To: design team
Subject: kick-off, cylindrical wafer transfer robot

We supply handling modules to builders of wafer process and inspection machines. They need a compact robot that lifts, turns and reaches, to carry 150 mm wafers between cassettes and a process stage. Each builder bolts it into a machine of its own, so the interfaces below are fixed. We expect to build 200 a year.

**Motion**
- Lift stroke at least 140 mm, at 200 mm/s.
- Rotation at least 300° in total, at 200°/s.
- Wrist reach at least 300 mm from the rotation axis, with a peak speed of 500 mm/s. The hand keeps its heading to the line of reach.
- Payload 3 kg at the wrist, because some builders fit hands of their own.
- Any axis stops from full speed within 0.35 s, at full reach and load.

**Room**
- Body no more than 220 mm wide and 230 mm deep, fittings included.
- No more than 470 mm high when lowered.
- Retracted with a wafer, it turns inside a 240 mm radius.
- Mass no more than 18 kg.

**Wafers and clean room**
- The hand enters between wafers at 4.76 mm pitch and holds one from below.
- Particles from the drives must not reach the wafers. The machine offers 120 L/min of extraction.
- An emergency stop must not release the wafer. Neither a stop nor a power loss may let the arm sink.

**Interfaces**
- Four M6 screws on a 180 × 162 mm pattern, reached from above.
- A separate controller supplies 24 V DC, 100 W. It connects through one 50-way and one 24-way micro-ribbon socket.
- Compressed air and exhaust on 6 mm tube, extraction on 8 mm tube.

**Duty and service**
- Continuous duty.
- Electronics, sensors and the lift and rotation drives must be reachable with the arm in place. The arm must come off without cutting or unsoldering a line.

Processes and suppliers are open.

The designer's answer:

**What the load asks of each axis**

The moving masses below are estimates. With 3 kg at the wrist and a 0.3 kg hand, full reach gives 3.3 × 0.338² = 0.38 kg m². Arm and column add about 0.07. Stopping 200°/s (3.49 rad/s) in 0.35 s takes 0.45 × 3.49 / 0.35 = 4.5 N m.

The lift carries about 10.5 kg, or 103 N. At full reach, payload, hand and links tilt the column with about 14 N m.

**Reaching 300 mm from inside a 240 mm circle**

A single slide would need a track out to 300 mm, which already breaks the turning circle. A telescopic slide fits, but puts open tracks beside the wafer. I choose a folding arm with two equal links.

With 175 mm links the wrist reaches 350 × sin 75° = 338 mm. Links of 155 mm would give 299 mm. Folded, the link's end turns at 210 mm. A wafer centred 140 mm from the wrist turns at 215 mm.

Motors at elbow and wrist would put mass and cables in the arm. Belts do the job with one motor. A fixed 100-tooth pulley at the shoulder drives 50 teeth at the elbow, and 26 teeth there drive 52 at the wrist. The elbow turns back twice the shoulder's angle and the wrist turns forward once, so the hand keeps its heading.

**A lift beside the column**

The 100 mm column rises through the top plate on a carriage. Two 15 mm profile rails guide it, and a 12 × 10 mm ball screw moves it. A motor in line under the screw would add 56 + 25 + 9 = 90 mm with brake and encoder, and save the 26 mm belt tunnel. The robot would then stand about 487 mm high. A 1:1 belt lets the motor stand beside the screw.

At 200 N the screw needs 200 × 0.010 / (2π × 0.9) = 0.35 N m, from a 1.2 N m stepper turning at 1,200 rpm. The 0.8 N m power-off brake holds 0.8 × 2π / 0.010 = 500 N.

**Turning with a hollow shaft**

Power, signals and air must pass the rotation axis. Lines twisted 166° each way in a short shaft would wear, so a slip ring with an air passage, 24 mm across, sits in the shaft's 28 mm bore. The hollow size 14 strain-wave unit used for the reach has only a 14 mm bore, so the rotation gets belts.

One stage of 16.4:1 from a 15-tooth pulley would need 245 teeth, or 234 mm across. That is wider than the body may be. Two stages, 15:60 and 22:90, fit. Half of the motor's 0.7 N m, less 5%, gives 0.35 × 16.4 × 0.95 = 5.4 N m.

Two 40 × 52 × 7 mm angular-contact bearings stand 27 mm apart between centres. The tilting moment loads each with about 14 / 0.027 = 520 N.

If the arm overruns with its motor off, a stop dog slips along an arc slot at 12 N m. Over 16° it absorbs 12 × 0.279 = 3.35 J. The arm brings ½ × 0.45 × 3.49² = 2.7 J. With the motor still pushing at its peak of 8 N m, only 4 × 0.28 = 1.1 J would be left, so the controller must cut the drive.

**The reach drive inside the column**

A 50:1 hollow strain-wave reducer carries the arm on its own crossed-roller bearing. A motor on the axis would block the vacuum tube, so it hangs 21 mm to one side and drives through a 1:1 belt. Its corners then reach 45.1 mm from the axis, inside the 46 mm radius of the column's bore.

Folded, the shoulder sees 3.3 × 0.35² = 0.40 kg m² plus about 0.08 for the links. Stopping 90°/s in 0.35 s takes 2.2 N m, against 4 N m rated. The reducer is rated at 5.4 N m, but the stalled motor could give 0.42 × 50 = 21 N m before losses. The controller must therefore limit its current.

**A thin hand and air that flows inward**

Edge grippers need moving parts near the wafer. Suction from an ejector needs none. The blade is 2 mm thick with 0.2 mm pads. Between wafers 0.675 mm thick it has (4.76 − 0.675 − 2.2) / 2 = 0.94 mm on each side. Its tips taper.

Lip seals would shed particles, so column and arm joints are closed by narrow gaps. At full speed the column pushes 94 L/min into the body (7,854 mm² × 200 mm/s). The extraction takes 120 L/min, so the balance still enters through the gaps. The vacuum line turns on greased O-rings in hardened bushes at elbow and wrist.

**Materials and processes for 200 a year**

At this volume I avoid dedicated tooling.
- Flange, uprights, carriage, links and covers are milled from 6061-T6. Each link is an open tub, so its belt is laid in view before the lid goes on.
- Column tube, head, collar and rotating plate are turned from 6061-T6, the shoulder hub from 7075-T6. Shafts, spacers and the posts at elbow and wrist are turned from 303 stainless.
- The belt pulleys we make are turned, then their teeth are milled and hard anodised. The two largest are 6061-T6, the others 7075-T6. Rotation and arm belts are AT3 in zero-gap teeth, which bear on both flanks.
- The shell is 2 mm 5052 sheet, laser-cut and rolled. Its 50 mm corners leave the flange's M6 screws exposed.
- The blade is milled from 7075-T6 with a bonded channel lid and a dissipative coat.

Motors, reducer, ball screw, rails, bearings, belts, the pulleys on motors and lift screw, slip ring, ejector, sensors and fittings are bought.

**Lines across the lift**

A link chain would rub at every joint. Two self-supporting flat cables roll one inside the other instead, at bend radii of 34 and 39 mm. Both ends are clamped. The vacuum tube runs in the outer one. Above the slip ring, the column's lines end at two connectors and a tube union.

**Assembly and service**

The carriage is screwed to its rail blocks on a surface plate, and this sets the distance between the uprights. The right upright then floats on a slotted dowel hole. Column and lower link are built on the bench as one unit, and the column is lowered through the top plate. They stop 110 mm above their seat while the two plugs and the tube go in.

Both shell halves come off sideways and expose board, ejector, the lift and rotation drives and their sensors. The reach motor and its sensor sit inside the column. Column and arm lift out after five screws, two plugs and one tube. The arm belts are tensioned by eccentric idlers under plugged holes.

**Check against the brief**

- Lift stroke: met, 160 mm.
- Rotation: met, 332°.
- Reach: met, 338 mm.
- Hand's heading: met by the belt ratios, 100:50 and 26:52.
- Payload of 3 kg at full speed, all axes: to be tested. At 90°/s the wrist peaks at 0.35 × 1.57 = 0.55 m/s, near the folded position. The torques suffice on paper, but steppers weaken with speed.
- Stop within 0.35 s: to be tested. Rotation needs 4.5 N m of 5.4, reach 2.2 of 4. The lift needs 10.5 × (9.81 + 0.2 / 0.35) = 109 N of 200.
- Body: met, 199 × 208 mm over screw heads and fittings.
- Lowered height: met, about 423 mm over the blade's tube loop.
- Turning radius: met, 215 mm with a wafer.
- Mass: estimated at 15 kg, to be weighed.
- Wafer pitch: to be tested. The nominal 0.94 mm each side must also cover sag and bearing tilt.
- Holding from below: three 9 mm pads at 0.8 bar of vacuum pull 3 × 64 × 0.08 = 15 N on a wafer that weighs 0.3 N. Leakage at the pads has to be tested.
- Clean running: to be tested. The 120 L/min passes a 6 mm bore at about 71 m/s, so the machine's extraction needs strong suction: ½ × 1.2 × 71² = 3,000 Pa, and the tube's friction on top. Can the buyer's machine give that? If not, the 8 mm connection has to grow before release.
- Stop and power loss: met by layout as long as the lift belt holds. On a stop the brake closes and the vacuum stays on. The brake acts through the lift belt, however, so a broken belt would let the arm sink. Before release a power-off brake must therefore go on the ball screw itself; if it adds its full 25 mm of height, the robot stands at 448 mm.
- 24 V: missed for the encoders, which need 5 V from the controller. A 24-to-5 V converter must go on the junction board before release. 100 W: missed on paper. With every rail at its limit the sum is 96 + 4.8 + 0.8 = 101.6 W. Before release the motor rail must be limited to 3.8 A, which gives 91.2 + 4.8 + 0.8 = 96.8 W and leaves 3.2 W for the converter's loss; whether all axes then keep full speed together has to be tested.
- Mounting, sockets and tubes: met, with four 7 mm holes on 180 × 162 mm clear of the shell, one 50-way and one 24-way socket, two 6 mm fittings and one of 8 mm.
- Continuous duty: to be tested, above all the flat cables, belts and O-rings, and how warm the motors get inside shell and column.
- Service access: missed for the reach sensor and encoder, the rotation's home switch and the rotation motor. The first two sit inside the column, and the rotating plate covers the switch's screws and part of the motor. Column and arm must come out to change any of them, and for the last two the rotating plate as well. Can the buyer accept that? If not, the column needs a hatch, which weakens it, and the rotation drive a new layout before release. The rest is met.

design.py (build123d, millimetres) builds the pieces and their assembly, and ends with product, the parts list, where each made piece names the folder of its shop programs. Its other words: bodies: what moves as one, the first standing still; joins: how the copies of a body hold; joints: a tree, each at 0 in the pose drawn; couples: gears, screws, belts and cables; cables: drawn only; order: each copy with the way it comes from, and how far; show: about six seconds of the product at work; stands: false if it is held, hung or bolted down; mounted: what a wall, door or bench holds; yearly: how many are made in a year; spec: the ratings, loads, sizes and flows of such a product; drives: what moves each axis; tools: tool points with their payload; unit: two parts of one bought reducer or screw. Part 1 of 5:

FILE: design.py
"""Three-axis cylindrical wafer transfer robot: lift, rotation, and a belt-coupled two-link arm with a vacuum blade."""

import math
from collections import namedtuple

from build123d import *


# ---------------------------------------------------------------- Body
BODY_W, BODY_R = 196, 50
BODY_D = 180
FLANGE_T, FLANGE_CLIP, FLANGE_EDGE = 11, 8, 0.5
MOUNT_D, MOUNT_X, MOUNT_Y = 7, 90, 81  # for M6
SHELL_T, SHELL_TOP = 2, 284
SEAM_Y, SHELL_PLAY = -22, 0.3  # the two halves meet at the sides
BACKING_T, SEAM_STRIP_W, PANEL_LAP, BACKING_TOP = 1, 16, 3, 141  # sheet that laps the seams and the socket plate's edges from inside
LUG_W, LUG_L, LUG_H, LUG_FIXING, LUG_PITCH = 8, 24, 10, 6.4, 17
TOP_T, TOP_SPIGOT, TOP_GAP = 8, 3, 0.7
EXTRACTION_FLOW = 120  # L/min at the large fitting. The column pushes 94 into the body at full speed, so air still flows inward at every gap
FRONT = -BODY_D / 2
CEILING = SHELL_TOP - TOP_SPIGOT
PANEL_X, PANEL_W, PANEL_TOP, PANEL_GAP, PANEL_LIFT = 25, 40, 129, 0.3, 1.5
PANEL_SCREW_Z, SHELL_SCREW_Z = (34.5, 118.5), 135.5
SOCKET_DX, SOCKET_Z = 11.6, 43
SOCKET_PITCH = {50: 74.8, 24: 46.8}  # 57-series micro-ribbon sockets
SOCKET_REAR_W, SOCKET_REAR_L, SOCKET_END = 10, 10, 13.8
FITTING_Z, FITTING_D = 25.5, 10
PORT_X, PORT_Z, PORT_W, PORT_T, PORT_PITCH, PORT_DROP = -25, 33.5, 44, 5, 32, 10.5
PORT_THREAD, PORT_THREAD_PITCH = 9.728, 0.907  # G1/8
POST_W, POST_D, POST_TOP, POST_NOTCH_Z = 8, 15, 146, 76
EARTH_XY, EARTH_ANGLE, COLUMN_EARTH_R, COLUMN_EARTH_ANGLE = (72, -71), 195, 32, 30  # earth screws on the flange and in the column

# ---------------------------------------------------------------- Axes
STROKE = 160
TURN_RANGE, REACH_RANGE = 166, (-20, 75)
LINK = 175
FIT = 0.03  # play of a pilot in its seat
PIN_PRESS, RING_PRESS, SEAT_PRESS = 0.02, 0.006, 0.01  # interference of a pin in its reamed hole, of a k5 shaft in a bearing, and of a bearing in an M6 bore
NIP = 0.5  # a pair of bearings stands so far out of its bore, so that the cover clamps the rings and not the housing
EDGE, LEAD_IN = 0.4, 0.3  # chamfers of turned edges, and at the mouths of bored and reamed seats
DOWEL_D, DOWEL_L, DOWEL_SUNK = 3, 10, 5  # the dowels that clock the arm's pieces
BUSH_D, BUSH_SLOT_W, BUSH_SLOT_SPAN = 10, 8, 12.4  # holes for the round and the oblong grommets
RETAINER_NIP = 0.1  # the same under the thin retainers of elbow and wrist; the spacers are ground to suit, within 0.03
SEAL_GAP = 0.4  # each joint of the arm is closed by a narrow gap that touches nothing; the extraction draws air in through it

# ---------------------------------------------------------------- Lift
RAIL_X, RAIL_Y, RAIL_Z, RAIL_L, RAIL_W, RAIL_H, RAIL_PITCH = 48, 50, 45, 235, 15, 10, 40
BLOCK_H, BLOCK_W, BLOCK_L, BLOCK_PITCH, BLOCK_Z = 16, 32, 59, 25, 84.5
UPRIGHT_W, UPRIGHT_D, UPRIGHT_LIP = 26, 32, 2
UPRIGHT_H = CEILING - FLANGE_T
SCREW_Y, SCREW_D, LEAD = 68, 12, 10
FOOT_W, FOOT_FRONT, FOOT_BACK, FOOT_H, TUNNEL_W, TUNNEL_H = 66, 16, 18.5, 41, 44, 26
BELT_WELL_D, BELT_WELL_DEPTH = 34, 2
FOOT_TOP = FLANGE_T + FOOT_H
THRUST_TOP = FOOT_TOP + NIP
FOOT_CAP_W, FOOT_CAP_T = 30, 3
NUT_D, NUT_L, NUT_FLANGE_T, NUT_PCD = 24, 40, 10, 32
SEAT_W, SEAT_H, SEAT_REAR = 54, 26, 16
LIFT_TEETH, LIFT_BELT_TEETH, LIFT_BELT_W, LIFT_BELT_Z = 20, 106, 9, 19.5
LIFT_MOTOR_ANGLE, LIFT_BELT_ANGLE = 220, 243.7
BRACKET_H, BRACKET_T, BRACKET_LEG, BRACKET_EAR, EAR_X, EAR_R = 24, 5, 31, 39, -3, 4.5
BRACKET_SLACK, BRACKET_TIGHT = 2, 1  # how far it slides each way from where a belt of true length is taut
FLAG_T, FLAG_Y, FLAG_Z, FLAG_H, FLAG_VANE = 1.5, 64, 88, 8, 8
BUFFER_D, BUFFER_H = 10, 12
ENCODER_POCKET_D, POCKET_DEPTH, LOOP_POCKET = 52, 8, (56, 19)  # in the top plate, over encoder and cable loop, so that the buffers can give 4 before anything hard meets

# ---------------------------------------------------------------- Carriage and rotation
CARRIAGE_Z, CARRIAGE_H, EAR_H, TOWER_R, WALL_T = 66, 34, 41, 32, 12.5
CARRIAGE_BACK = RAIL_Y - BLOCK_H
CARRIAGE_LEFT, CARRIAGE_RIGHT = -76, 64
CARRIAGE_TOP, TOWER_H = CARRIAGE_Z + CARRIAGE_H, CARRIAGE_H - NIP
TOWER_PCD, DRIVE_T, CAP_T = 58, 8, 6
DRIVE_Z, TURN_MOTOR_Z = CARRIAGE_Z - DRIVE_T, CARRIAGE_Z - 3
VANE_R, VANE_T, VANE_H = 31.5, 2, 7  # a vane darkens its switch on one whole side of home, so the controller knows which way to go
DOG_D, STOP_PIN_D, STOP_PIN_L, STOP_D, STOP_H = 6, 8, 20, 12, 10  # a dog meets the urethane sleeve of a hardened pin
# The rotation's dog is held in an arc slot by disc springs. It slips at 12 N m, over the drive's peak and under the 19 that the arm's belt bears,
# and so takes 3.3 J; the arm brings 2.7 J at full speed, reach and load. After a crash it is pushed back to the slot's middle
DOG_SLIP, DOG_L, DOG_M, DOG_FLANGE_D, DOG_FLANGE_T, DOG_WASHER_T, DOG_SPRINGS_H, DOG_STUD = 16, 9, 4, 10, 1.2, 0.8, 1.65, 21
TURN_STOP_R, TURN_STOP_ANGLE, NOSE_W, NOSE_RELIEF = 42, 260, 15, 18
TURN_TEETH, PINION_TEETH, TURN_BELT_TEETH, TURN_BELT_Z = 90, 22, 104, 41.5
WHEEL_TEETH, MOTOR_TEETH, FIRST_BELT_TEETH, FIRST_BELT_Z = 60, 15, 72, 52.5
COUNTER_ANGLE, TURN_MOTOR_ANGLE = 4, 262
COUNTER_SPAN, HOUSING_D, HOUSING_EAR, HOUSING_T = 26, 26, 18, 5
TURN_PULLEY_Z, SHAFT_Z, SHAFT_BORE = 35, 45, 28
JOINT_D, JOINT_Z, JOINT_TOP, JOINT_PCD, JOINT_FLANGE_T, JOINT_PIN_Y = 24, 24, 92, 52, 2.5, -7.5  # the rotary joint in the shaft
TRAY_T, TRAY_DROP, TRAY_STUD, TRAY_POSTS = 4, 35, 4.5, [(33, -38), (33, -51)]
EARTH_D, SIGNAL_D, ENCODER_D, POWER_D, TRUNK_D = 2, 2.8, 4, 4.5, 6  # the cables
# Two self-supporting flat cables cross the lift, one inside the other: the inner for the rotation, the outer for the reach and the vacuum
BAND_T, BAND_W, BAND_LANES = 5, 16, {"signal": 6.3, "encoder": 2.7, "power": -1.7, "vacuum": -6.1}
LOOP_X, LOOP_Y, LOOP_R, LOOP_Z, LOOP_RISE = -20, -61.5, 36.5, 165, 1.5  # the bend is 7.6 diameters of the thickest line, or more
JAW_GAP, JAW_T, JAW_H, JAW_EDGE, JAW_BACK = 2 * BAND_T - 0.4, 6, 10, 2, 21.5  # the clamps squeeze the two jackets by 0.4
RISER_X, RISER_SPAN, ARM_T = -13.5, 8, 4
GUARD_W, GUARD_H, GUARD_T, GUARD_FOOT = 20, 118, 1.5, 15

# ---------------------------------------------------------------- Column and reach drive
COLUMN_D, COLUMN_WALL, COLUMN_SEAT, COLUMN_FIT = 100, 4, 94, 0.08  # seats H8/f7
PLATE_Z, PLATE_LIP, PLATE_T, PLATE_VENT_D, PLATE_VENT_PCD = 120, 2, 14, 8, 77
COLUMN_Z, COLUMN_TOP, COLUMN_FOOT_SEAT = PLATE_Z + PLATE_LIP, 311, 22
PLATE_SCREW_ANGLES, HEAD_SCREW_ANGLES = (28, 108, 172, 244, 316), (30, 84, 150, 210, 270, 330)  # uneven, so that the tube goes on one way only
PLUG_POSTS, PLUG_POST_L, PLUG_PLATE_T = [(-20, -23), (-20, 23)], 25, 2  # where the column's lines are plugged in
CONNECTORS, CONNECTOR_W, CONNECTOR_DOWN, CONNECTOR_UP = {4: ((-28, -12), 10), 8: ((-28, 12), 14)}, 8, 8, 10  # by ways: place and length
UNION_XY, UNION_D = (-17, 0), 8
HEAD_Z, HEAD_T, HEAD_SLOT_R, HEAD_SLOT_ANGLE = 263, 10, 40.5, 120
REDUCER_Z, REDUCER_RATIO = HEAD_Z + HEAD_T, 50
REDUCER_OUT, REDUCER_IN, REDUCER_BODY, REDUCER_PCD, OUTPUT_PCD, INPUT_PCD, INPUT_D = 19, 32.5, 54, 64, 34, 20.5, 27
REACH_TEETH, REACH_BELT_TEETH, REACH_BELT_Z = 16, 30, 228
STANDOFF_L, STANDOFF_R, MOTOR_PLATE_T = 50, 38, 4
MOTOR_PLATE_Z = HEAD_Z - STANDOFF_L - MOTOR_PLATE_T
REDUCER_PULLEY_Z = REACH_BELT_Z - 3.5
HUB_D, HUB_Z, HUB_FLANGE, HUB_FLANGE_D, HUB_TOP, HUB_PCD = 45, 291.3, 6.7, 76, 333, 36
REACH_STOP_R, REACH_DOG_ANGLE, REACH_VANE, REACH_VANE_H = 33, 300, (90, 124, 156), 6  # the vane's edge, and the ends of its foot
LINER_D, LINER_Z, LINER_TOP = 8, 224, 310
COLLAR_D, COLLAR_Z, COLLAR_H, COLLAR_SCREW_Z = 116, 305, 9, 308
COLLAR_STEP_D, COLLAR_STEP_H, COLLAR_BOSS_D, COLLAR_BORE = 108, 2, 100, 48
SHOULDER_PULLEY_Z, SHOULDER_PILOT, SHOULDER_PCD, SHOULDER_DISH_D = 320.5, 54, 82, 74

# ---------------------------------------------------------------- Arm
LOWER_Z, LOWER_H, SHOULDER_R, ELBOW_R, KINK_X = 314.5, 24, 60, 35, 84.5
UPPER_Z, UPPER_H = 346.5, 20
LINK_WALL, LINK_RIM, LID_GAP, LID_INSET, LINK_EDGE = 8.5, 1.4, 0.1, 5.8, 0.5
LOWER_FLOOR, LOWER_LID_T, LOWER_SKIN, UPPER_FLOOR, UPPER_PAD, UPPER_LID_T = 4, 6.5, 4, 3, 6, 3
PLUG_X, PLUG_Z, PLUG_D, PLUG_HEAD = 63, 325, 10, 13.5
COVER_R, COVER_L, COVER_OUT, COVER_H = 23, 25, 3, 14
ELBOW_CAP_R, ELBOW_CAP_L, ELBOW_CAP_H = 28, 15, 11
RING_D, RING_NECK, RING_GAP = 63, 57, 0.7
SKIRT_D, RETAINER_T, RETAINER_M = 52, 1.5, 2  # a ring's skirt in the lid, and the disc under a hub: the belt runs between them
SHOULDER_TEETH, LOWER_BELT_TEETH, LOWER_BELT_Z, LOWER_IDLER_X = 100, 196, 326, 91
ELBOW_TEETH, UPPER_BELT_TEETH, UPPER_BELT_Z, UPPER_IDLER_X = 26, 157, 359.8, LINK / 2
IDLER_THROW, IDLER_FOOT = 2, 1.5
BRIDGE_T, BRIDGE_Z, BRIDGE_X, BRIDGE_W, BRIDGE_FOOT_W = 0.8, 332.3, (14, 52.5, 71), 5, 10  # tip, leg and heel of the strip that carries the vacuum tube over the shoulder pulley
ELBOW_BEARING_Z, ELBOW_SPACER, ELBOW_HUB_D, ELBOW_HUB_TOP, ELBOW_PCD, ELBOW_PILOT, VENT_D = 320.5, 8.5, 44, 344.5, 38, 32, 3
ELBOW_POST_PILOT, ELBOW_POST_NECK, ELBOW_POST_TOP, ELBOW_NUT_H, TIMING_PCD, TIMING_SWING = 8, 18.7, 371, 3.5, 14, 7
ELBOW_POST_NOSE = 2  # the pilot stands out past the screw heads, so that a spanner reaches the fitting
SWIVEL_X, SWIVEL_L, SWIVEL_H, SWIVEL_BORE_H, SWIVEL_PORT_Z = (-9, 7.5), 45, 9, 7.3, 5.8  # the rotary vacuum joint at the elbow
WRIST_POST_Z, WRIST_POST_PILOT, WRIST_BEARING_Z, WRIST_SPACER, WRIST_HUB_TOP, WRIST_PCD, WRIST_PILOT = 347, 11, 356.3, 4, 372, 34, 44
WRIST_FOOT_D, WRIST_FOOT_T, WRIST_FLAT, WRIST_POST_TOP, WRIST_RETAINER_PCD = 28, 5, 13, 379, 30
TIP_BORE, TIP_PLAY, O_RING_DOWN, O_RING_W, O_RING_ROOT = 8, 0.2, 2.2, 2, 5.3  # each post ends in a rotary gland: its O-ring is unstretched, squeezed 10%, and runs in PFPE grease
SEAL_BUSH_D, SEAL_BUSH_L = 10, 4  # the hardened bore in which it runs
WRIST_CAP_D, WRIST_CAP_Z, WRIST_CAP_H = 68, 374.5, 9
BLADE_Z = WRIST_CAP_Z + WRIST_CAP_H
BLADE_T, BLADE_ROOT_W, BLADE_ROOT_Y, BLADE_W, FINGER_W, CROTCH_Y, BLADE_TIP_Y = 2, 48, 9, 60, 16, 100, 190  # for 150 mm wafers at the 4.76 pitch of SEMI E1
TIP_TAPER_L, TIP_TAPER = 6, 0.6
INLET_Y, BRANCH_Y, PAD_Y, PAD_D, PAD_H = 22, 88, 176, 12, 0.2
CHANNEL_W, CHANNEL_DEPTH, BLADE_LID_W, BLADE_LID_T, CLAMP_T = 3, 1.55, 8, 0.3, 6
TUBE_D, TUBE_BORE, TUBE_LEAN, TUBE_BEND, TUBE_LEG = 4, 2.5, 40, 10, 9
PUSH_IN_H, TUBE_SEAT = 9, 1

# ---------------------------------------------------------------- Junction board and ejector
BOARD_X, BOARD_Y, BOARD_W, BOARD_L, BOARD_T, BOARD_LIFT, BOARD_INSET = -72, 17, 42, 50, 1.6, 6, 4
EJECTOR_X, EJECTOR_Y, EJECTOR_W, EJECTOR_L, EJECTOR_H = 85, 21, 15, 44, 25
DUCT_X, DUCT_Y, DUCT_W, DUCT_DEPTH, DUCT_LID_X, DUCT_LID_W, DUCT_LID_T = (-43, 62), 41, 3, 4, (-33, 39), 14, 1  # the ejector's cable passes the lift belt in a covered groove

# ---------------------------------------------------------------- Standard sizes
PITCH = {2: 0.4, 2.5: 0.45, 3: 0.5, 4: 0.7, 5: 0.8}
CLEARANCE = {2: 2.4, 2.5: 2.9, 3: 3.4, 4: 4.5, 5: 5.5}
COUNTERBORE = {2.5: 5, 3: 6, 4: 8, 5: 10}
CAP_HEAD = {2.5: (4.5, 2), 3: (5.5, 2.5), 4: (7, 3), 5: (8.5, 4)}  # across, key
PAN_HEAD = {2.5: (5, 2.1), 3: (5.6, 2.4), 4: (8, 3.1)}  # across, high
BUTTON_HEAD = {2.5: (4.7, 1.4, 1.5), 3: (5.7, 1.65, 2)}  # across, high, key
SUNK_HEAD, SUNK_KEY = 2.24, {2: 1.3, 3: 2}  # across, in thread diameters; key
BEARINGS = {"688": (8, 16, 5), "698": (8, 19, 6), "6900": (10, 22, 6), "7900": (10, 22, 6), "71802": (15, 24, 5), "71804": (20, 32, 7), "71808": (40, 52, 7)}
Nema = namedtuple("Nema", "side holes pilot pilot_h corner shaft_l rotor")
NEMA23, NEMA17 = Nema(56.4, 47.14, 38.1, 1.6, 4, 21, 38), Nema(42.3, 31, 22, 2, 5, 24, 26)
LIFT_MOTOR_L, BRAKE_L, TURN_MOTOR_L, REACH_MOTOR_L, ENCODER_L = 56, 25, 45, 40, 9
# A tooth form: pitch line above the pulley's rim, and belt's back above that line; the gap's width at the rim, its flank angle, and its radii at floor and tip; half of the belt's tooth
Teeth = namedtuple("Teeth", "name line back mouth flank floor_r tip_r tooth")
HTD3 = Teeth("HTD 3M", 0.381, 0.8, 2.1, 14, 0.88, 0.28, [(1.04, 0), (0.85, 0.6), (0.4, 1.14)])
AT3 = Teeth("AT3", 0.205, 0.6, 2.53, 25, 1, 0.25, [(1.265, 0), (0.9, 0.78), (0.5, 1.1)])  # zero gap: the tooth bears on both flanks. The floor is rounded below it
BELT_PITCH, WIDE_BELT, NARROW_BELT, WIDE_FACE, NARROW_FACE, BELT_FLANGE_T, BELT_FLANGE_RISE = 3, 10, 6, 11, 7, 1, 1.8
UP = (Align.CENTER, Align.CENTER, Align.MIN)
DOWN = (Align.CENTER, Align.CENTER, Align.MAX)


# ================================================================ Patterns, holes and profiles
def polar(r, angle, centre=(0, 0)):
    return centre[0] + r * math.cos(math.radians(angle)), centre[1] + r * math.sin(math.radians(angle))


def ring_of(pcd, count, start=0, centre=(0, 0)):
    return [polar(pcd / 2, start + 360 * k / count, centre) for k in range(count)]


def corners(w, h, centre=(0, 0)):
    return [(centre[0] + i * w / 2, centre[1] + j * h / 2) for i, j in ((-1, -1), (1, -1), (1, 1), (-1, 1))]


def mirrored(*points):
    """The points, and their images across the y axis."""
    return [(side * x, y) for side in (-1, 1) for x, y in points]


def moved(place, points):
    return [tuple((place * Pos(*p)).position)[:2] for p in points]


def facing(way, points):
    return [Location(Plane(p, z_dir=way)) for p in points]


def top(z, points):
    return [Pos(x, y, z) for x, y in points]


def under(z, points):
    return [Pos(x, y, z) * Rot(180, 0, 0) for x, y in points]


def front(y, points):
    return facing((0, -1, 0), [(x, y, z) for x, z in points])


def back(y, points):
    return facing((0, 1, 0), [(x, y, z) for x, z in points])


def left(x, points):
    return facing((-1, 0, 0), [(x, y, z) for y, z in points])


def radial_at(d, z, angles):
    return [Rot(0, 0, angle) * Pos(d / 2, 0, z) * Rot(0, 90, 0) for angle in angles]


def radial(d, z, count, start=0):
    return radial_at(d, z, [start + 360 * k / count for k in range(count)])


# A set of like holes. Each place lies at a mouth, its z pointing out of the metal. m is the thread that a screw hole serves.
Holes = namedtuple("Holes", "kind places d depth through m sunk pitch", defaults=(True, 0, 0, 0))


def tapped(places, m, depth, through=False, pitch=0):
    return Holes("tapped", places, m, depth, through, m, 0, pitch or PITCH[m])


def drilled(places, d, depth, through=True):
    return Holes("drilled", places, d, depth, through)


def reamed(places, d, depth, through=True):
    return Holes("reamed", places, d, depth, through)


def clearance(places, m, depth):
    return Holes("drilled", places, CLEARANCE[m], depth, True, m)


def counterbored(places, m, depth, sunk, d=0):
    return Holes("counterbored", places, d or CLEARANCE[m], depth, True, m, sunk)


def countersunk(places, m, depth, sunk=0.05):
    return Holes("countersunk", places, CLEARANCE[m], depth, True, m, sunk)


def dowel_seat(places):
    return reamed(places, DOWEL_D - PIN_PRESS, DOWEL_SUNK, False)


def over_dowel(places, depth):
    return reamed(places, DOWEL_D + FIT, depth)


def pilot_size(holes):
    """Diameter and full depth of the drill that opens a hole."""
    if holes.kind == "tapped":
        return round((holes.d - holes.pitch) * 20 + 0.01) / 20, holes.depth + 2 * holes.pitch * (not holes.through)
    if holes.kind == "reamed":
        return round((holes.d - 0.2) * 20) / 20, holes.depth + 0.6 * (not holes.through)
    return holes.d, holes.depth


def hole_shape(holes):
    r, depth = holes.d / 2, holes.depth
    rim = [(r, 0), (r, -depth)]
    if holes.kind == "counterbored":
        rim[:1] = [(COUNTERBORE[holes.m] / 2, 0), (COUNTERBORE[holes.m] / 2, -holes.sunk), (r, -holes.sunk)]
    if holes.kind == "reamed":
        rim[:1] = [(r + LEAD_IN, 0), (r, -LEAD_IN)]
    if holes.kind == "countersunk":
        mouth = SUNK_HEAD * holes.m / 2 + holes.sunk
        rim[:1] = [(mouth, 0), (r, r - mouth)]
    if not holes.through:
        d, depth = pilot_size(holes)
        if d < holes.d:
            rim += [(d / 2, -holes.depth), (d / 2, -depth)]
        depth += d / 2 / math.tan(math.radians(59))
    return Solid.revolve(Face(Wire.make_polygon([(x, 0, z) for x, z in [(0, 0), *rim, (0, -depth)]])), 360, Axis.Z)


def drill(holes):
    """Cuts a piece's table of holes."""
    for group in holes.values():
        with Locations(*group.places):
            add(hole_shape(group), mode=Mode.SUBTRACT)


def bore_seat(place, d, depth):
    """Cuts a flat-bottomed seat with its lead-in."""
    with Locations(place):
        Cylinder(d / 2, depth, align=DOWN, mode=Mode.SUBTRACT)
        Cone(d / 2, d / 2 + LEAD_IN, LEAD_IN, align=DOWN, mode=Mode.SUBTRACT)


def lathe_section(outside, inside=(), edge=EDGE, start=0):
    """Half section of a turned piece from its steps (diameter, z where it ends), with every outer corner chamfered."""
    def side(steps):
        return [(d / 2, z) for (d, end), begin in zip(steps, [start] + [z for _, z in steps]) for z in (begin, end)]

    points = side(outside) + side(inside or [(0, outside[-1][1])])[::-1]
    section = []
    for a, b, c in zip(points[-1:] + points, points, points[1:] + points[:1]):
        before, after = Vector(*b) - Vector(*a), Vector(*c) - Vector(*b)
        cut = min(edge, 0.3 * before.length, 0.3 * after.length) if b[0] and before.cross(after).Z > 0 else 0
        section += [Vector(*b) - before.normalized() * cut, Vector(*b) + after.normalized() * cut] if cut else [Vector(*b)]
    return Face(Wire.make_polygon([(p.X, 0, p.Y) for p in section]))


def rounded_polygon(points, radius):
    with BuildSketch() as outline:
        Polygon(*points, align=None)
        fillet(outline.vertices(), radius)
    return outline.sketch


def body_outline(inset=0):
    with BuildSketch() as outline:
        RectangleRounded(BODY_W - 2 * inset, BODY_D - 2 * inset, BODY_R - inset)
    return outline.sketch


def rim(part, z):
    """The outer edges of a part's flat face at height z."""
    return max((f for f in part.faces().filter_by(Plane.XY) if abs(f.center().Z - z) < 1e-6), key=lambda f: f.area).outer_wire().edges()


# ================================================================ Toothed belts
def pitch_r(teeth):
    return teeth * BELT_PITCH / (2 * math.pi)


def rim_d(teeth, form=AT3):
    return 2 * (pitch_r(teeth) - form.line)


def flange_d(teeth, form=AT3):
    return round(rim_d(teeth, form) + 2 * BELT_FLANGE_RISE, 1)


def gap_centres(teeth, form):
    """For a gap on the x axis: the centres of its floor and of one tip radius, and the normal of the flank between them."""
    rim, flank = rim_d(teeth, form) / 2, math.radians(form.flank)
    along, normal = Vector(math.cos(flank), math.sin(flank)), Vector(-math.sin(flank), math.cos(flank))
    mouth = Vector(*polar(rim, math.degrees(form.mouth / 2 / pitch_r(teeth))))
    floor = Vector(mouth.X - mouth.Y / math.tan(flank) + form.floor_r / math.sin(flank), 0)
    foot, tip_circle = floor + normal * (form.floor_r + form.tip_r), rim - form.tip_r + 0.02
    return floor, foot + along * (math.sqrt(tip_circle ** 2 - foot.dot(normal) ** 2) - foot.dot(along)), normal


def grooves(teeth, z, phase=0, form=AT3):
    """The tooth gaps of a pulley, as a sketch at height z."""
    floor, tip, normal = gap_centres(teeth, form)
    side = [floor + normal * form.floor_r, tip - normal * form.tip_r, tip + tip.normalized() * form.tip_r, tip + tip.normalized()]
    with BuildSketch() as gap:
        with BuildLine():
            Line(side[0], side[1])
            RadiusArc(side[1], side[2], -form.tip_r)
            Polyline(side[2], side[3], (side[3].X, 0))
            mirror(about=Plane.XZ)
            ThreePointArc(side[0], floor - (form.floor_r, 0), (side[0].X, -side[0].Y))
        make_face()
    with BuildSketch(Plane.XY.offset(z)) as gaps:
        with PolarLocations(0, teeth, phase):
            add(gap.sketch)
    return gaps.sketch


def belt_course(wheels):
    """For wheels (x, y, pitch radius) taken anticlockwise, an idler's radius negative: each with its heading on arrival, its wrap, and the run that follows."""
    runs = []
    for (x, y, r), (u, v, q) in zip(wheels, wheels[1:] + wheels[:1]):
        gap = math.hypot(u - x, v - y)
        runs.append((math.atan2(v - y, u - x) + math.asin((r - q) / gap), math.sqrt(gap ** 2 - (r - q) ** 2)))
    return [(x, y, r, came, (went - came) * math.copysign(1, r) % math.tau * abs(r), run)
            for (x, y, r), (came, _), (went, run) in zip(wheels, runs[-1:] + runs, runs)]


def belt_length(wheels):
    return sum(wrap + run for *_, wrap, run in belt_course(wheels))


def belt_point(course, s, h):
    """The point s along the pitch line from where the belt meets its first wheel, and h outside that line."""
    for x, y, r, came, wrap, run in course:
        if s <= wrap + run + 1e-9:
            heading, on = came + min(s, wrap) / r, max(s - wrap, 0)
            return x + (r + h) * math.sin(heading) + on * math.cos(heading), y - (r + h) * math.cos(heading) + on * math.sin(heading)
        s -= wrap + run


def taut(wheels_at, length, slack, tight):
    """The setting, between slack and tight, at which a belt of that length lies on its wheels."""
    for _ in range(40):
        middle = (slack + tight) / 2
        slack, tight = (middle, tight) if belt_length(wheels_at(middle)) < length else (slack, middle)
    return slack


def two_wheels(first, second, centres):
    return [(0, 0, pitch_r(first)), (centres, 0, pitch_r(second))]


def centres_for(first, second, belt_teeth):
    return round(taut(lambda c: two_wheels(first, second, c), belt_teeth * BELT_PITCH, pitch_r(first) + pitch_r(second), 300), 2)


def arm_wheels(first, second, idler_x, idler_y):
    idler = -BEARINGS["6900"][1] / 2 - AT3.back
    return [(0, 0, pitch_r(first)), (idler_x, -idler_y, idler), (LINK, 0, pitch_r(second)), (idler_x, idler_y, idler)]


def make_belt(wheels, teeth, width, form=AT3):
    course, length = belt_course(wheels), belt_length(wheels)
    tooth = [(side * u, -form.line - h) for side in (-1, 1) for u, h in form.tooth[::-side]]
    with BuildPart() as belt:
        with BuildSketch():
            with BuildLine():
                s = 0
                for *_, wrap, run in course:
                    ThreePointArc(*[belt_point(course, s + wrap * k / 2, form.back) for k in range(3)])
                    Line(belt_point(course, s + wrap, form.back), belt_point(course, s + wrap + run, form.back))
                    s += wrap + run
            make_face()
            Polygon(*[belt_point(course, (course[0][4] / 2 + k * length / teeth + u) % length, h) for k in range(teeth) for u, h in tooth], align=None, mode=Mode.SUBTRACT)
        extrude(amount=width / 2, both=True)
    return belt.part


# ================================================================ Places that follow from the sizes
LIFT_CENTRES = centres_for(LIFT_TEETH, LIFT_TEETH, LIFT_BELT_TEETH)
TURN_CENTRES = centres_for(TURN_TEETH, PINION_TEETH, TURN_BELT_TEETH)
FIRST_CENTRES = centres_for(WHEEL_TEETH, MOTOR_TEETH, FIRST_BELT_TEETH)
REACH_CENTRES = centres_for(REACH_TEETH, REACH_TEETH, REACH_BELT_TEETH)
LOWER_IDLER_Y = round(taut(lambda y: arm_wheels(SHOULDER_TEETH, SHOULDER_TEETH // 2, LOWER_IDLER_X, y), LOWER_BELT_TEETH * BELT_PITCH, 45, 15), 2)
UPPER_IDLER_Y = round(taut(lambda y: arm_wheels(2 * ELBOW_TEETH, ELBOW_TEETH, UPPER_IDLER_X, y), UPPER_BELT_TEETH * BELT_PITCH, 30, 13), 2)
SCREW_XY = (0, SCREW_Y)
LIFT_MOTOR_XY = polar(LIFT_CENTRES, LIFT_BELT_ANGLE, SCREW_XY)
COUNTER_XY = polar(TURN_CENTRES, COUNTER_ANGLE)
TURN_MOTOR_XY = polar(FIRST_CENTRES, TURN_MOTOR_ANGLE, COUNTER_XY)
ELBOW_XY = (LINK, 0)
LOWER_IDLERS = [(LOWER_IDLER_X, side * LOWER_IDLER_Y) for side in (-1, 1)]
UPPER_IDLERS = [(UPPER_IDLER_X, side * UPPER_IDLER_Y) for side in (-1, 1)]
LOWER_TOP, UPPER_TOP = LOWER_Z + LOWER_H, UPPER_Z + UPPER_H
LOWER_FLOOR_Z, LOWER_LID_Z, UPPER_LID_Z, TRAY_Z = LOWER_Z + LOWER_FLOOR, LOWER_TOP - LOWER_LID_T, UPPER_TOP - UPPER_LID_T, DRIVE_Z - TRAY_DROP - TRAY_T
ELBOW_STACK_TOP = ELBOW_BEARING_Z + 2 * BEARINGS["71804"][2] + ELBOW_SPACER
WRIST_STACK_TOP = WRIST_BEARING_Z + 2 * BEARINGS["71802"][2] + WRIST_SPACER
TURN_SPACER, COUNTER_SPACER = CARRIAGE_H - 2 * BEARINGS["71808"][2], COUNTER_SPAN - 2 * BEARINGS["698"][2]
PINION_Z = TURN_BELT_Z - WIDE_FACE / 2
TURN_STOP_XY, TURN_DOG_XY, REACH_DOG_XY = polar(TURN_STOP_R, TURN_STOP_ANGLE), polar(TURN_STOP_R, TURN_STOP_ANGLE + 180), polar(REACH_STOP_R, REACH_DOG_ANGLE)
STOP_ANGLE = math.ceil(2 * math.degrees(math.asin((STOP_D + DOG_D) / 4 / REACH_STOP_R))) + 3  # from the reach's dog at the end of its range to a stop
REACH_STOPS = [polar(REACH_STOP_R, REACH_DOG_ANGLE + end + side * STOP_ANGLE) for end, side in zip(REACH_RANGE, (-1, 1))]

AT_UPRIGHTS = [Pos(side * RAIL_X, RAIL_Y, FLANGE_T) for side in (-1, 1)]
AT_RAILS = [Pos(side * RAIL_X, RAIL_Y, RAIL_Z) for side in (-1, 1)]
AT_LUGS = [Pos(side * (BODY_W / 2 - SHELL_T - LUG_W / 2), SEAM_Y, z) * Rot(flip, 0, 0) * Rot(0, 0, 90 + 90 * side) for z, flip in ((FLANGE_T, 0), (CEILING, 180)) for side in (-1, 1)]
AT_FOOT = Pos(*SCREW_XY, FLANGE_T)
AT_BRACKET = Pos(*LIFT_MOTOR_XY, FLANGE_T) * Rot(0, 0, LIFT_MOTOR_ANGLE)
AT_LIFT_MOTOR = AT_BRACKET * Pos(0, 0, BRACKET_H) * Rot(0, 180, 0)
AT_SEAM_STRIPS = [Pos(side * (BODY_W / 2 - SHELL_T), SEAM_Y, (FLANGE_T + CEILING) / 2) * Rot(0, -90 * side, 0) for side in (-1, 1)]
AT_POST = Pos(PANEL_X, FRONT + SHELL_T + BACKING_T, FLANGE_T)
AT_PANEL = Pos(PANEL_X, FRONT + SHELL_T, 0) * Rot(90, 0, 0)
AT_PORT = Pos(PORT_X, FRONT, PORT_Z) * Rot(90, 0, 0)
AT_SOCKETS = {ways: AT_PANEL * Pos(side * SOCKET_DX, SOCKET_Z + SOCKET_PITCH[ways] / 2, SHELL_T) for ways, side in ((50, -1), (24, 1))}
AT_FITTINGS = [AT_PANEL * Pos(side * SOCKET_DX, FITTING_Z, SHELL_T) for side in (-1, 1)]
AT_BOARD = Pos(BOARD_X, BOARD_Y, FLANGE_T + BOARD_LIFT)
AT_EJECTOR = Pos(EJECTOR_X, EJECTOR_Y, FLANGE_T)
AT_CLAMPS = [Pos(LOOP_X - LOOP_R, LOOP_Y, POST_TOP + ARM_T) * Rot(0, 0, 180), Pos(LOOP_X + LOOP_R, LOOP_Y, CARRIAGE_Z)]
AT_CARRIAGE, AT_DRIVE, AT_CAP = Pos(0, 0, CARRIAGE_Z), Pos(0, 0, DRIVE_Z), Pos(0, 0, CARRIAGE_TOP)
AT_SEAT = Pos(*SCREW_XY, CARRIAGE_Z)
AT_FLAG = Pos(CARRIAGE_LEFT, FLAG_Y, FLAG_Z)
AT_HOUSING = Pos(*COUNTER_XY, CARRIAGE_Z)
AT_TURN_MOTOR = Pos(*TURN_MOTOR_XY, TURN_MOTOR_Z) * Rot(0, 0, -90) * Rot(0, 180, 0)
AT_MOTOR_PLATE = Pos(0, 0, MOTOR_PLATE_Z)
AT_REACH_MOTOR = Pos(REACH_CENTRES, 0, MOTOR_PLATE_Z)
AT_GUARD = Pos(LOOP_X - LOOP_R - BAND_T - 0.3, LOOP_Y, CEILING) * Rot(0, 0, -90)
AT_PLUG_PLATE, AT_TURN_DOG = Pos(0, 0, PLATE_Z + PLATE_T + PLUG_POST_L), Pos(*TURN_DOG_XY, PLATE_Z)
AT_CONNECTORS = {ways: AT_PLUG_PLATE * Pos(*xy, PLUG_PLATE_T) for ways, (xy, _) in CONNECTORS.items()}
AT_EARTHS = [Pos(*EARTH_XY, FLANGE_T) * Rot(0, 0, EARTH_ANGLE), Pos(*polar(COLUMN_EARTH_R, COLUMN_EARTH_ANGLE), PLATE_Z + PLATE_T) * Rot(0, 0, COLUMN_EARTH_ANGLE + 180)]
AT_HEAD_SLOTS = [Rot(0, 0, HEAD_SLOT_ANGLE + 120 * k) * Pos(HEAD_SLOT_R, 0) * Rot(0, 0, 90) for k in range(3)]
AT_LOWER, AT_LOWER_LID, AT_UPPER, AT_UPPER_LID = (Pos(0, 0, z) for z in (LOWER_Z, LOWER_LID_Z, UPPER_Z, UPPER_LID_Z))
AT_COVER, AT_ELBOW_CAP = Pos(*ELBOW_XY, LOWER_Z - COVER_H), Pos(*ELBOW_XY, UPPER_TOP)
AT_IDLERS = [Pos(x, y, z) for points, z in ((LOWER_IDLERS, LOWER_FLOOR_Z), (UPPER_IDLERS, UPPER_Z + UPPER_FLOOR)) for x, y in points]
AT_WRIST_CAP, AT_CLAMP = Pos(0, 0, WRIST_CAP_Z), Pos(0, 0, BLADE_Z + BLADE_T)
AT_LIFT_SENSORS = [Location(Plane((-RAIL_X - UPRIGHT_W / 2, FLAG_Y, z), x_dir=(0, -way, 0), z_dir=(-1, 0, 0)))
                   for z, way in ((FLAG_Z - FLAG_H / 2 - 1, -1), (FLAG_Z + FLAG_H / 2 + 1, 1), (FLAG_Z + FLAG_H / 2 + STROKE + 1, 1))]
AT_TURN_SENSOR = Pos(0, VANE_R, CARRIAGE_TOP + CAP_T) * Rot(0, 0, 90)
AT_REACH_SENSOR = Pos(0, VANE_R, COLUMN_TOP) * Rot(0, 0, -90) * Rot(180, 0, 0)

# Hole patterns that two pieces share
SENSOR_HOLES = mirrored((4, 6.5))
UPRIGHT_SCREWS, UPRIGHT_DOWEL = [(0, 7), (0, 25)], [(0, 16)]
RAIL_HOLES = [(RAIL_L - 5 * RAIL_PITCH) / 2 + k * RAIL_PITCH for k in range(6)]
FOOT_SCREWS, FOOT_CAP_SCREWS, FOOT_STOPS = mirrored((27.5, -9), (27.5, 13)), corners(22, 22), mirrored((21, -11))
LUG_SCREWS = [(0, side * LUG_FIXING / 2) for side in (-1, 1)]
BRACKET_SCREWS = [(EAR_X, side * BRACKET_EAR) for side in (-1, 1)]
POST_SCREWS = [(0, 4), (0, 11)]
BOARD_SCREWS = corners(BOARD_W - 2 * BOARD_INSET, BOARD_L - 2 * BOARD_INSET)
EJECTOR_SCREWS = [(0, -4), (0, 12)]
DUCT_SCREWS, BRIDGE_SCREWS = [(x, DUCT_Y - 6) for x in (-16, 25)], [(BRIDGE_X[1] + x, 0) for x in (7, 14)]
JAW_SCREWS_Y = (JAW_BACK - 9.5, JAW_BACK - 3)
CLAMP_FIXINGS, CLAMP_BAR_SCREWS = [(JAW_GAP / 2 + 2, y) for y in JAW_SCREWS_Y], [(y, (JAW_H - 1) / 2) for y in JAW_SCREWS_Y]
BLOCK_SCREWS = [p for side in (-1, 1) for p in corners(BLOCK_PITCH, BLOCK_PITCH, (side * RAIL_X, BLOCK_Z - CARRIAGE_Z))]
SEAT_SCREWS = corners(38, 11, (0, SEAT_H / 2))
FLAG_SCREWS = [(CARRIAGE_BACK - WALL_T / 2 - FLAG_Y, side * 5) for side in (-1, 1)]
DRIVE_SCREWS = ring_of(TOWER_PCD, 6, 30) + [(RAIL_X, CARRIAGE_BACK - WALL_T / 2)]
HOUSING_SCREWS = mirrored((HOUSING_EAR, 0))
SHAFT_TOP_SCREWS, SHAFT_DOWEL, SHAFT_END_SCREWS = ring_of(39, 6), ring_of(39, 1, 270), ring_of(34, 6)
COLLAR_DOWEL_ANGLE = 90
STANDOFFS = ring_of(2 * STANDOFF_R, 3, 60)
TUBE_WAY, RISER_XY = (-6.5, 0), (RISER_X, LOOP_Y + 2)
JOINT_SCREWS, GUARD_SCREWS = ring_of(JOINT_PCD, 3, 30), mirrored((5.5, 5 - GUARD_FOOT))
VANE_SCREWS = [polar(VANE_R, REACH_VANE[1] + 8), polar(VANE_R, REACH_VANE[2] - 8)]
SHOULDER_SCREWS, SHOULDER_DOWEL = ring_of(SHOULDER_PCD, 6), [(0, SHOULDER_PCD / 2)]
HUB_DOWEL, HUB_SCREWS = ring_of(HUB_PCD, 8, 157.5)[:1], ring_of(HUB_PCD, 8, 157.5)[1:]
ELBOW_SCREWS, ELBOW_DOWEL, ELBOW_VENTS = ring_of(ELBOW_PCD, 6, 30), ring_of(ELBOW_PCD, 6)[:1], ring_of(ELBOW_PCD, 6)[1:]
WRIST_SCREWS, WRIST_DOWEL, WRIST_RETAINER_SCREWS = ring_of(WRIST_PCD, 4, 45), [(0, -WRIST_PCD / 2)], ring_of(WRIST_RETAINER_PCD, 4)
SWIVEL_SCREWS, LID_DOWELS = [(0, side * 18.5) for side in (-1, 1)], [(48, side * (SHOULDER_R - LID_INSET)) for side in (-1, 1)]
COVER_SCREWS = [(-24.5, -12.5), (-24.5, 12.5), (18, 0)]
ELBOW_CAP_SCREWS = [(-20, -15), (-20, 15), (19, 0)]
ELBOW_POST_SCREWS, ELBOW_PULLEY_SCREWS, WRIST_POST_SCREWS = ring_of(14.5, 6, 30), ring_of(TIMING_PCD, 3), ring_of(21.5, 6, 30)
BLADE_SCREWS, BLADE_DOWELS = mirrored((18.5, 15), (10, 27)), mirrored((18.5, 23))
PADS = [(0, BRANCH_Y)] + mirrored(((BLADE_W - FINGER_W) / 2, PAD_Y))
LEFT_DOWEL, RIGHT_DOWEL = (moved(place, UPRIGHT_DOWEL) for place in AT_UPRIGHTS)
LEFT_SCREWS, RIGHT_SCREWS = (moved(place, UPRIGHT_SCREWS) for place in AT_UPRIGHTS)
TOWER_DOWEL_D, TOWER_DOWEL_DEPTH, FLOATING_HOLE = 4, 7, 6.2


def dowel_slot(z, amount):
    """The carriage sets the distance between the uprights: the left one's dowel goes in a hole, the right one's in this slot."""
    with BuildSketch(Plane.XY.offset(z)) as slot:
        with Locations(*RIGHT_DOWEL):
            SlotCenterToCenter(2, TOWER_DOWEL_D + FIT)
    extrude(slot.sketch, amount, mode=Mode.SUBTRACT)


def on_lugs(lugs):
    return [p for place in lugs for p in moved(place, LUG_SCREWS)]


def sensor_holes(sensor, piece):
    """A sensor's two screw holes, in the coordinates of the piece that carries it."""
    return [piece.inverse() * sensor * Pos(x, y) for x, y in SENSOR_HOLES]


# ================================================================ Base
FLANGE_HOLES = {
    "mounting": drilled(top(FLANGE_T, corners(2 * MOUNT_X, 2 * MOUNT_Y)), MOUNT_D, FLANGE_T),
    "left upright": counterbored(under(0, LEFT_SCREWS), 5, FLANGE_T, 5.5),
    "right upright": counterbored(under(0, RIGHT_SCREWS), 5, FLANGE_T, 5.5, FLOATING_HOLE),
    "upright dowel": reamed(top(FLANGE_T, LEFT_DOWEL), TOWER_DOWEL_D + FIT, TOWER_DOWEL_DEPTH, False),
    "earth": tapped(top(FLANGE_T, [EARTH_XY]), 4, 7),
    "post": counterbored(under(0, moved(AT_POST, POST_SCREWS)), 3, FLANGE_T, 5),
    "foot": counterbored(under(0, moved(AT_FOOT, FOOT_SCREWS)), 4, FLANGE_T, 4.5),
    "motor bracket": tapped(top(FLANGE_T, moved(AT_BRACKET, BRACKET_SCREWS)), 4, 7.5),
    "board, duct, ejector and lug": tapped(top(FLANGE_T, moved(AT_BOARD, BOARD_SCREWS) + DUCT_SCREWS + moved(AT_EJECTOR, EJECTOR_SCREWS) + on_lugs(AT_LUGS[:2])), 3, 7),
}


def make_base_flange(holes=FLANGE_HOLES):
    with BuildPart() as flange:
        with BuildSketch() as plan:
            Rectangle(BODY_W, BODY_D)
            chamfer(plan.vertices(), FLANGE_CLIP)
        extrude(amount=FLANGE_T)
        chamfer(rim(flange, FLANGE_T), FLANGE_EDGE)
        dowel_slot(FLANGE_T, -TOWER_DOWEL_DEPTH)
        with Locations((*SCREW_XY, FLANGE_T)):  # a new lift belt passes under its pulley here
            Cylinder(BELT_WELL_D / 2, BELT_WELL_DEPTH, align=DOWN, mode=Mode.SUBTRACT)
        with BuildSketch(Plane.XY.offset(FLANGE_T)):  # the ejector's cable lies in this groove
            SlotCenterPoint((sum(DUCT_X) / 2, DUCT_Y), (DUCT_X[1], DUCT_Y), DUCT_W)
        extrude(amount=-DUCT_DEPTH, mode=Mode.SUBTRACT)
        drill(holes)
    return flange.part


def make_duct_lid():
    with BuildPart() as lid:
        with BuildSketch():
            with Locations((sum(DUCT_LID_X) / 2, DUCT_Y - 3)):
                RectangleRounded(DUCT_LID_X[1] - DUCT_LID_X[0], DUCT_LID_W, 2)
            with Locations(*DUCT_SCREWS):
                Circle(CLEARANCE[3] / 2, mode=Mode.SUBTRACT)
        extrude(amount=DUCT_LID_T)
    return lid.part


UPRIGHT_HOLES = {
    "rail": tapped(front(0, [(0, RAIL_Z - FLANGE_T + z) for z in RAIL_HOLES]), 3, 8),
    "sensor": tapped([p for sensor in AT_LIFT_SENSORS for p in sensor_holes(sensor, AT_UPRIGHTS[0])], 3, 6.5),
    "foot end": tapped(under(0, UPRIGHT_SCREWS), 5, 12),
    "foot dowel": reamed(under(0, UPRIGHT_DOWEL), TOWER_DOWEL_D - PIN_PRESS, 6, False),
    "head end": tapped(top(UPRIGHT_H, UPRIGHT_SCREWS), 5, 12),
    "head dowel": reamed(top(UPRIGHT_H, UPRIGHT_DOWEL), TOWER_DOWEL_D - PIN_PRESS, 6, False),
}


def make_upright(holes=UPRIGHT_HOLES):
    with BuildPart() as upright:
        with BuildSketch():
            with Locations((-UPRIGHT_W / 2, 0)):
                Rectangle(UPRIGHT_W, UPRIGHT_D, align=Align.MIN)
                Rectangle((UPRIGHT_W - RAIL_W) / 2, UPRIGHT_LIP, align=(Align.MIN, Align.MAX))  # the rail's reference shoulder
        extrude(amount=UPRIGHT_H)
        drill(holes)
    return upright.part


FOOT_HOLES = {
    "leg": tapped(under(0, FOOT_SCREWS), 4, 11),
    "cap": counterbored(under(TUNNEL_H, FOOT_CAP_SCREWS), 3, FOOT_H - TUNNEL_H, 2.8),
    "stop": tapped(top(FOOT_H, FOOT_STOPS), 4, 7),
}


def make_screw_foot(holes=FOOT_HOLES):
    _, seat, width = BEARINGS["7900"]
    with BuildPart() as foot:
        with BuildSketch():
            with Locations((0, (FOOT_BACK - FOOT_FRONT) / 2)):
                RectangleRounded(FOOT_W, FOOT_FRONT + FOOT_BACK, 2)
            Circle(seat / 2 - 1.5, mode=Mode.SUBTRACT)
        extrude(amount=FOOT_H)
        Box(TUNNEL_W, FOOT_W, TUNNEL_H, align=UP, mode=Mode.SUBTRACT)  # room for pulley and belt
        bore_seat(Pos(0, 0, FOOT_H), seat, 2 * width - NIP)
        drill(holes)
    return foot.part


FOOT_CAP_HOLES = {"screw": tapped(top(FOOT_CAP_T, FOOT_CAP_SCREWS), 3, FOOT_CAP_T, True)}


def make_foot_cap(holes=FOOT_CAP_HOLES):
    with BuildPart() as cap:
        with BuildSketch():
            RectangleRounded(FOOT_CAP_W, FOOT_CAP_W, 3)
            Circle(BEARINGS["7900"][1] / 2 - 1.5, mode=Mode.SUBTRACT)
        extrude(amount=FOOT_CAP_T)
        drill(holes)
    return cap.part


BRACKET_HOLES = {"motor": tapped(top(BRACKET_H, corners(NEMA23.holes, NEMA23.holes)), 4, BRACKET_T, True)}

def make_motor_bracket(holes=BRACKET_HOLES):
    half, clip, travel = NEMA23.side / 2, NEMA23.corner + 0.5, BRACKET_SLACK + BRACKET_TIGHT - (CLEARANCE[4] - 4)
    middle, ear_l, ear_end = EAR_X + (BRACKET_SLACK - BRACKET_TIGHT) / 2, travel + 2 * EAR_R, BRACKET_EAR + EAR_R
    with BuildPart() as bracket:
        with BuildSketch() as plan:
            Rectangle(NEMA23.side, NEMA23.side)
            chamfer(plan.vertices(), clip)
            with Locations((middle, 0)):
                RectangleRounded(ear_l, 2 * ear_end, EAR_R)
            fillet([v for v in plan.vertices() if abs(abs(v.Y) - half) < 0.01 and abs(v.X - middle) < ear_l], 5.5)
            Circle(NEMA23.pilot / 2 + 0.05, mode=Mode.SUBTRACT)
            with Locations(*[(middle, y) for _, y in BRACKET_SCREWS]):  # slots to tension the belt; their ends keep the motor off board and shell
                SlotCenterToCenter(travel, CLEARANCE[4], mode=Mode.SUBTRACT)
        extrude(amount=BRACKET_H)
        Box(2 * NEMA23.side, 2 * BRACKET_LEG, BRACKET_H - BRACKET_T, align=UP, mode=Mode.SUBTRACT)
        drill(holes)
    return bracket.part


POST_H = POST_TOP - FLANGE_T
POST_HOLES = {
    "plate and shell": tapped(front(0, [(0, z - FLANGE_T) for z in (*PANEL_SCREW_Z, SHELL_SCREW_Z)]), 4, 7.2),
    "foot end": tapped(under(0, POST_SCREWS), 3, 7),
    "head end": tapped(top(POST_H, POST_SCREWS), 3, 5),
}


def make_socket_post(holes=POST_HOLES):
    with BuildPart() as post:
        Box(POST_W, POST_D, POST_H, align=(Align.CENTER, Align.MIN, Align.MIN))
        with Locations((0, POST_D, POST_NOTCH_Z - FLANGE_T)):  # the motor loom crosses here
            Box(POST_W, 2 * (POST_D + BACKING_T - SOCKET_REAR_L), 16, mode=Mode.SUBTRACT)
        drill(holes)
    return post.part


SOCKET_SCREWS = [(side * SOCKET_DX, SOCKET_Z + k * SOCKET_PITCH[ways]) for ways, side in ((50, -1), (24, 1)) for k in (0, 1)]
PANEL_HOLES = {"socket": tapped(top(SHELL_T, SOCKET_SCREWS), 2.5, SHELL_T, True)}


def panel_openings():
    with BuildSketch() as openings:
        for ways, side in ((50, -1), (24, 1)):
            with Locations((side * SOCKET_DX, SOCKET_Z + SOCKET_PITCH[ways] / 2)):
                RectangleRounded(SOCKET_REAR_W + 1, SOCKET_PITCH[ways] - SOCKET_END + 1, 1)
        with Locations(*mirrored((SOCKET_DX, FITTING_Z))):
            Circle(FITTING_D / 2 + 0.15)
        with Locations(*[(0, z) for z in PANEL_SCREW_Z]):
            Circle(CLEARANCE[4] / 2)
    return openings.sketch


def make_socket_plate(holes=PANEL_HOLES):
    with BuildPart() as plate:
        with BuildSketch():
            with Locations((0, FLANGE_T + PANEL_LIFT)):
                Rectangle(PANEL_W - 2 * PANEL_GAP, PANEL_TOP - FLANGE_T - PANEL_LIFT - PANEL_GAP, align=(Align.CENTER, Align.MIN))
            add(panel_openings(), mode=Mode.SUBTRACT)
        extrude(amount=SHELL_T)
        drill(holes)
    return plate.part


def make_socket_backing():  # closes the slits round the socket plate
    with BuildPart() as backing:
        with BuildSketch():
            with Locations((0, FLANGE_T + LID_GAP)):
                Rectangle(PANEL_W + 2 * PANEL_LAP, BACKING_TOP - FLANGE_T - LID_GAP, align=(Align.CENTER, Align.MIN))
            add(panel_openings(), mode=Mode.SUBTRACT)
            with Locations((0, SHELL_SCREW_Z)):
                Circle(CLEARANCE[4] / 2, mode=Mode.SUBTRACT)
            with Locations(*SOCKET_SCREWS):
                Circle(CLEARANCE[3] / 2, mode=Mode.SUBTRACT)
        extrude(amount=BACKING_T)
    return backing.part


CLINCH_D, CLINCH_SHANK, CLINCH_H = 6.3, 4.2, 1.5
PORT_SCREWS = corners(PORT_PITCH, PORT_PITCH)
SHELL_FRONT_HOLES = [(PANEL_X, SHELL_SCREW_Z, CLEARANCE[4]), (PORT_X, PORT_Z - PORT_DROP, 14), *[(PORT_X + x, PORT_Z + z, CLINCH_SHANK) for x, z in PORT_SCREWS]]
SHELL_H, SIDE_HOLE = SHELL_TOP - FLANGE_T - SHELL_PLAY, 4
SIDE_SCREW_Z = (FLANGE_T + LUG_H / 2, CEILING - LUG_H / 2)


def shell_half(side):
    """The wall on one side of the seams: -1 in front of them, 1 behind."""
    with BuildPart() as half:
        with BuildSketch():
            add(body_outline())
            add(body_outline(SHELL_T), mode=Mode.SUBTRACT)
            with Locations((0, SEAM_Y + side * (SHELL_PLAY + BODY_D / 2))):
                Rectangle(2 * BODY_W, BODY_D, mode=Mode.INTERSECT)
        extrude(amount=SHELL_H)
        with BuildSketch(Plane.YZ):
            with Locations(*[(SEAM_Y + side * LUG_PITCH / 2, z - FLANGE_T) for z in SIDE_SCREW_Z]):
                Circle(SIDE_HOLE / 2)
        extrude(amount=BODY_W, both=True, mode=Mode.SUBTRACT)
    return half.part


def make_front_shell():
    with BuildPart() as shell:
        add(shell_half(-1))
        with BuildSketch(Plane.XZ.offset(-FRONT)):
            with Locations((PANEL_X, 0)):
                Rectangle(PANEL_W, PANEL_TOP - FLANGE_T, align=(Align.CENTER, Align.MIN))
            for x, z, d in SHELL_FRONT_HOLES:
                with Locations((x, z - FLANGE_T)):
                    Circle(d / 2)
        extrude(amount=-SHELL_T, mode=Mode.SUBTRACT)
    return shell.part


def make_rear_shell():
    return shell_half(1)


def make_seam_strip():  # bonded inside the rear shell, it laps the front one from lug to lug
    with BuildPart() as strip:
        with BuildSketch():
            RectangleRounded(CEILING - FLANGE_T - 2 * (LUG_H + SHELL_PLAY), SEAM_STRIP_W, 1)
        extrude(amount=BACKING_T)
    return strip.part


LUG_HOLES = {
    "fixing": clearance(top(LUG_H, LUG_SCREWS), 3, LUG_H),
    "shell": tapped(left(-LUG_W / 2, [(side * LUG_PITCH / 2, LUG_H / 2) for side in (-1, 1)]), 3, LUG_W, True),
}


def make_shell_lug(holes=LUG_HOLES):
    with BuildPart() as lug:
        Box(LUG_W, LUG_L, LUG_H, align=UP)
        drill(holes)
    return lug.part


PORT_HOLES = {
    "screw": clearance(top(PORT_T, PORT_SCREWS), 3, PORT_T),
    "G1/8 port": tapped(top(PORT_T, [(0, -PORT_DROP)]), PORT_THREAD, PORT_T, True, PORT_THREAD_PITCH),
}


def make_port_plate(holes=PORT_HOLES):
    with BuildPart() as plate:
        with BuildSketch() as plan:
            Rectangle(PORT_W, PORT_W)
            chamfer(plan.vertices(), 2)
        extrude(amount=PORT_T)
        drill(holes)
    return plate.part


TOP_H = TOP_SPIGOT + TOP_T
TOP_EDGE, TOP_SEAT = 1, BEARINGS["688"][1] - 0.015  # the ring is pressed in
TOP_HOLES = {
    "left upright": counterbored(top(TOP_H, LEFT_SCREWS), 5, TOP_H, 5.5),
    "right upright": counterbored(top(TOP_H, RIGHT_SCREWS), 5, TOP_H, 5.5, FLOATING_HOLE),
    "dowel": reamed(under(0, LEFT_DOWEL), TOWER_DOWEL_D + FIT, TOWER_DOWEL_DEPTH, False),
    "stop": tapped(under(0, mirrored((RAIL_X + 8, CARRIAGE_BACK - WALL_T / 2))), 4, 7),
    "lug and guard": tapped(under(0, on_lugs(AT_LUGS[2:]) + moved(AT_GUARD, GUARD_SCREWS)), 3, 7),
}


def make_top_plate(holes=TOP_HOLES):
    _, seat, width = BEARINGS["688"]
    with BuildPart() as plate:
        extrude(body_outline(SHELL_T + SHELL_PLAY), TOP_SPIGOT)
        chamfer(rim(plate, 0), LEAD_IN)
        extrude(Pos(0, 0, TOP_SPIGOT) * body_outline(), TOP_T)
        chamfer(rim(plate, TOP_H), TOP_EDGE)
        Cylinder(COLUMN_D / 2 + TOP_GAP, TOP_H, align=UP, mode=Mode.SUBTRACT)
        bore_seat(*under(0, [SCREW_XY]), TOP_SEAT, width)  # the bearing in which the ball screw's end floats
        with Locations(SCREW_XY):
            Cylinder(seat / 2 - 1.5, width + 1.5, align=UP, mode=Mode.SUBTRACT)
        with BuildSketch():
            with Locations(TURN_MOTOR_XY):
                Circle(ENCODER_POCKET_D / 2)
            with Locations((LOOP_X, LOOP_Y)):
                RectangleRounded(*LOOP_POCKET, 5.5)
        extrude(amount=POCKET_DEPTH, mode=Mode.SUBTRACT)
        dowel_slot(0, TOWER_DOWEL_DEPTH)
        drill(holes)
    return plate.part


ARM_HOLES = {
    "post": clearance(top(ARM_T, moved(AT_POST, POST_SCREWS)), 3, ARM_T),
    "clamp": clearance(under(0, moved(AT_CLAMPS[0], CLAMP_FIXINGS)), 3, ARM_T),
}


def make_cable_arm(holes=ARM_HOLES):
    near, far, end = AT_POST.position.Y, AT_POST.position.Y + POST_D + 1, LOOP_X - LOOP_R - JAW_GAP / 2 - JAW_T
    with BuildPart() as arm:
        extrude(rounded_polygon([(end, LOOP_Y - JAW_BACK), (-30, near + 1), (PANEL_X + POST_W / 2, near), (PANEL_X + POST_W / 2, far - 1), (-30, far - 1), (end, far + 0.5)], 2), ARM_T)
        drill(holes)
    return arm.part


CABLE_CLAMP_HOLES = {"fixing": tapped(under(0, CLAMP_FIXINGS), 3, 6), "bar": tapped(left(-JAW_GAP / 2, CLAMP_BAR_SCREWS), 3, 5)}
CLAMP_BAR_HOLES = {"screw": clearance(left(-JAW_GAP / 2 - JAW_T, CLAMP_BAR_SCREWS), 3, JAW_T)}
JAW_FRONT = -BAND_W / 2


def make_cable_clamp(holes=CABLE_CLAMP_HOLES):  # the flat cables are squeezed between its jaw and the bar, and leave over a rounded edge
    half, throat = JAW_GAP / 2, BAND_W / 2 + 1
    with BuildPart() as clamp:
        with BuildSketch() as plan:
            Polygon((half, JAW_FRONT), (half + JAW_T, JAW_FRONT), (half + JAW_T, JAW_BACK), (-half, JAW_BACK), (-half, throat), (half, throat), align=None)
            fillet(plan.vertices().sort_by_distance((half, throat))[0], 3.2)
            fillet(plan.vertices().filter_by_position(Axis.X, half, half + JAW_T).filter_by(lambda v: v.Y in (JAW_FRONT, JAW_BACK)), JAW_EDGE + 0.5)
        extrude(amount=JAW_H)
        fillet(rim(clamp, JAW_H), JAW_EDGE)
        drill(holes)
    return clamp.part
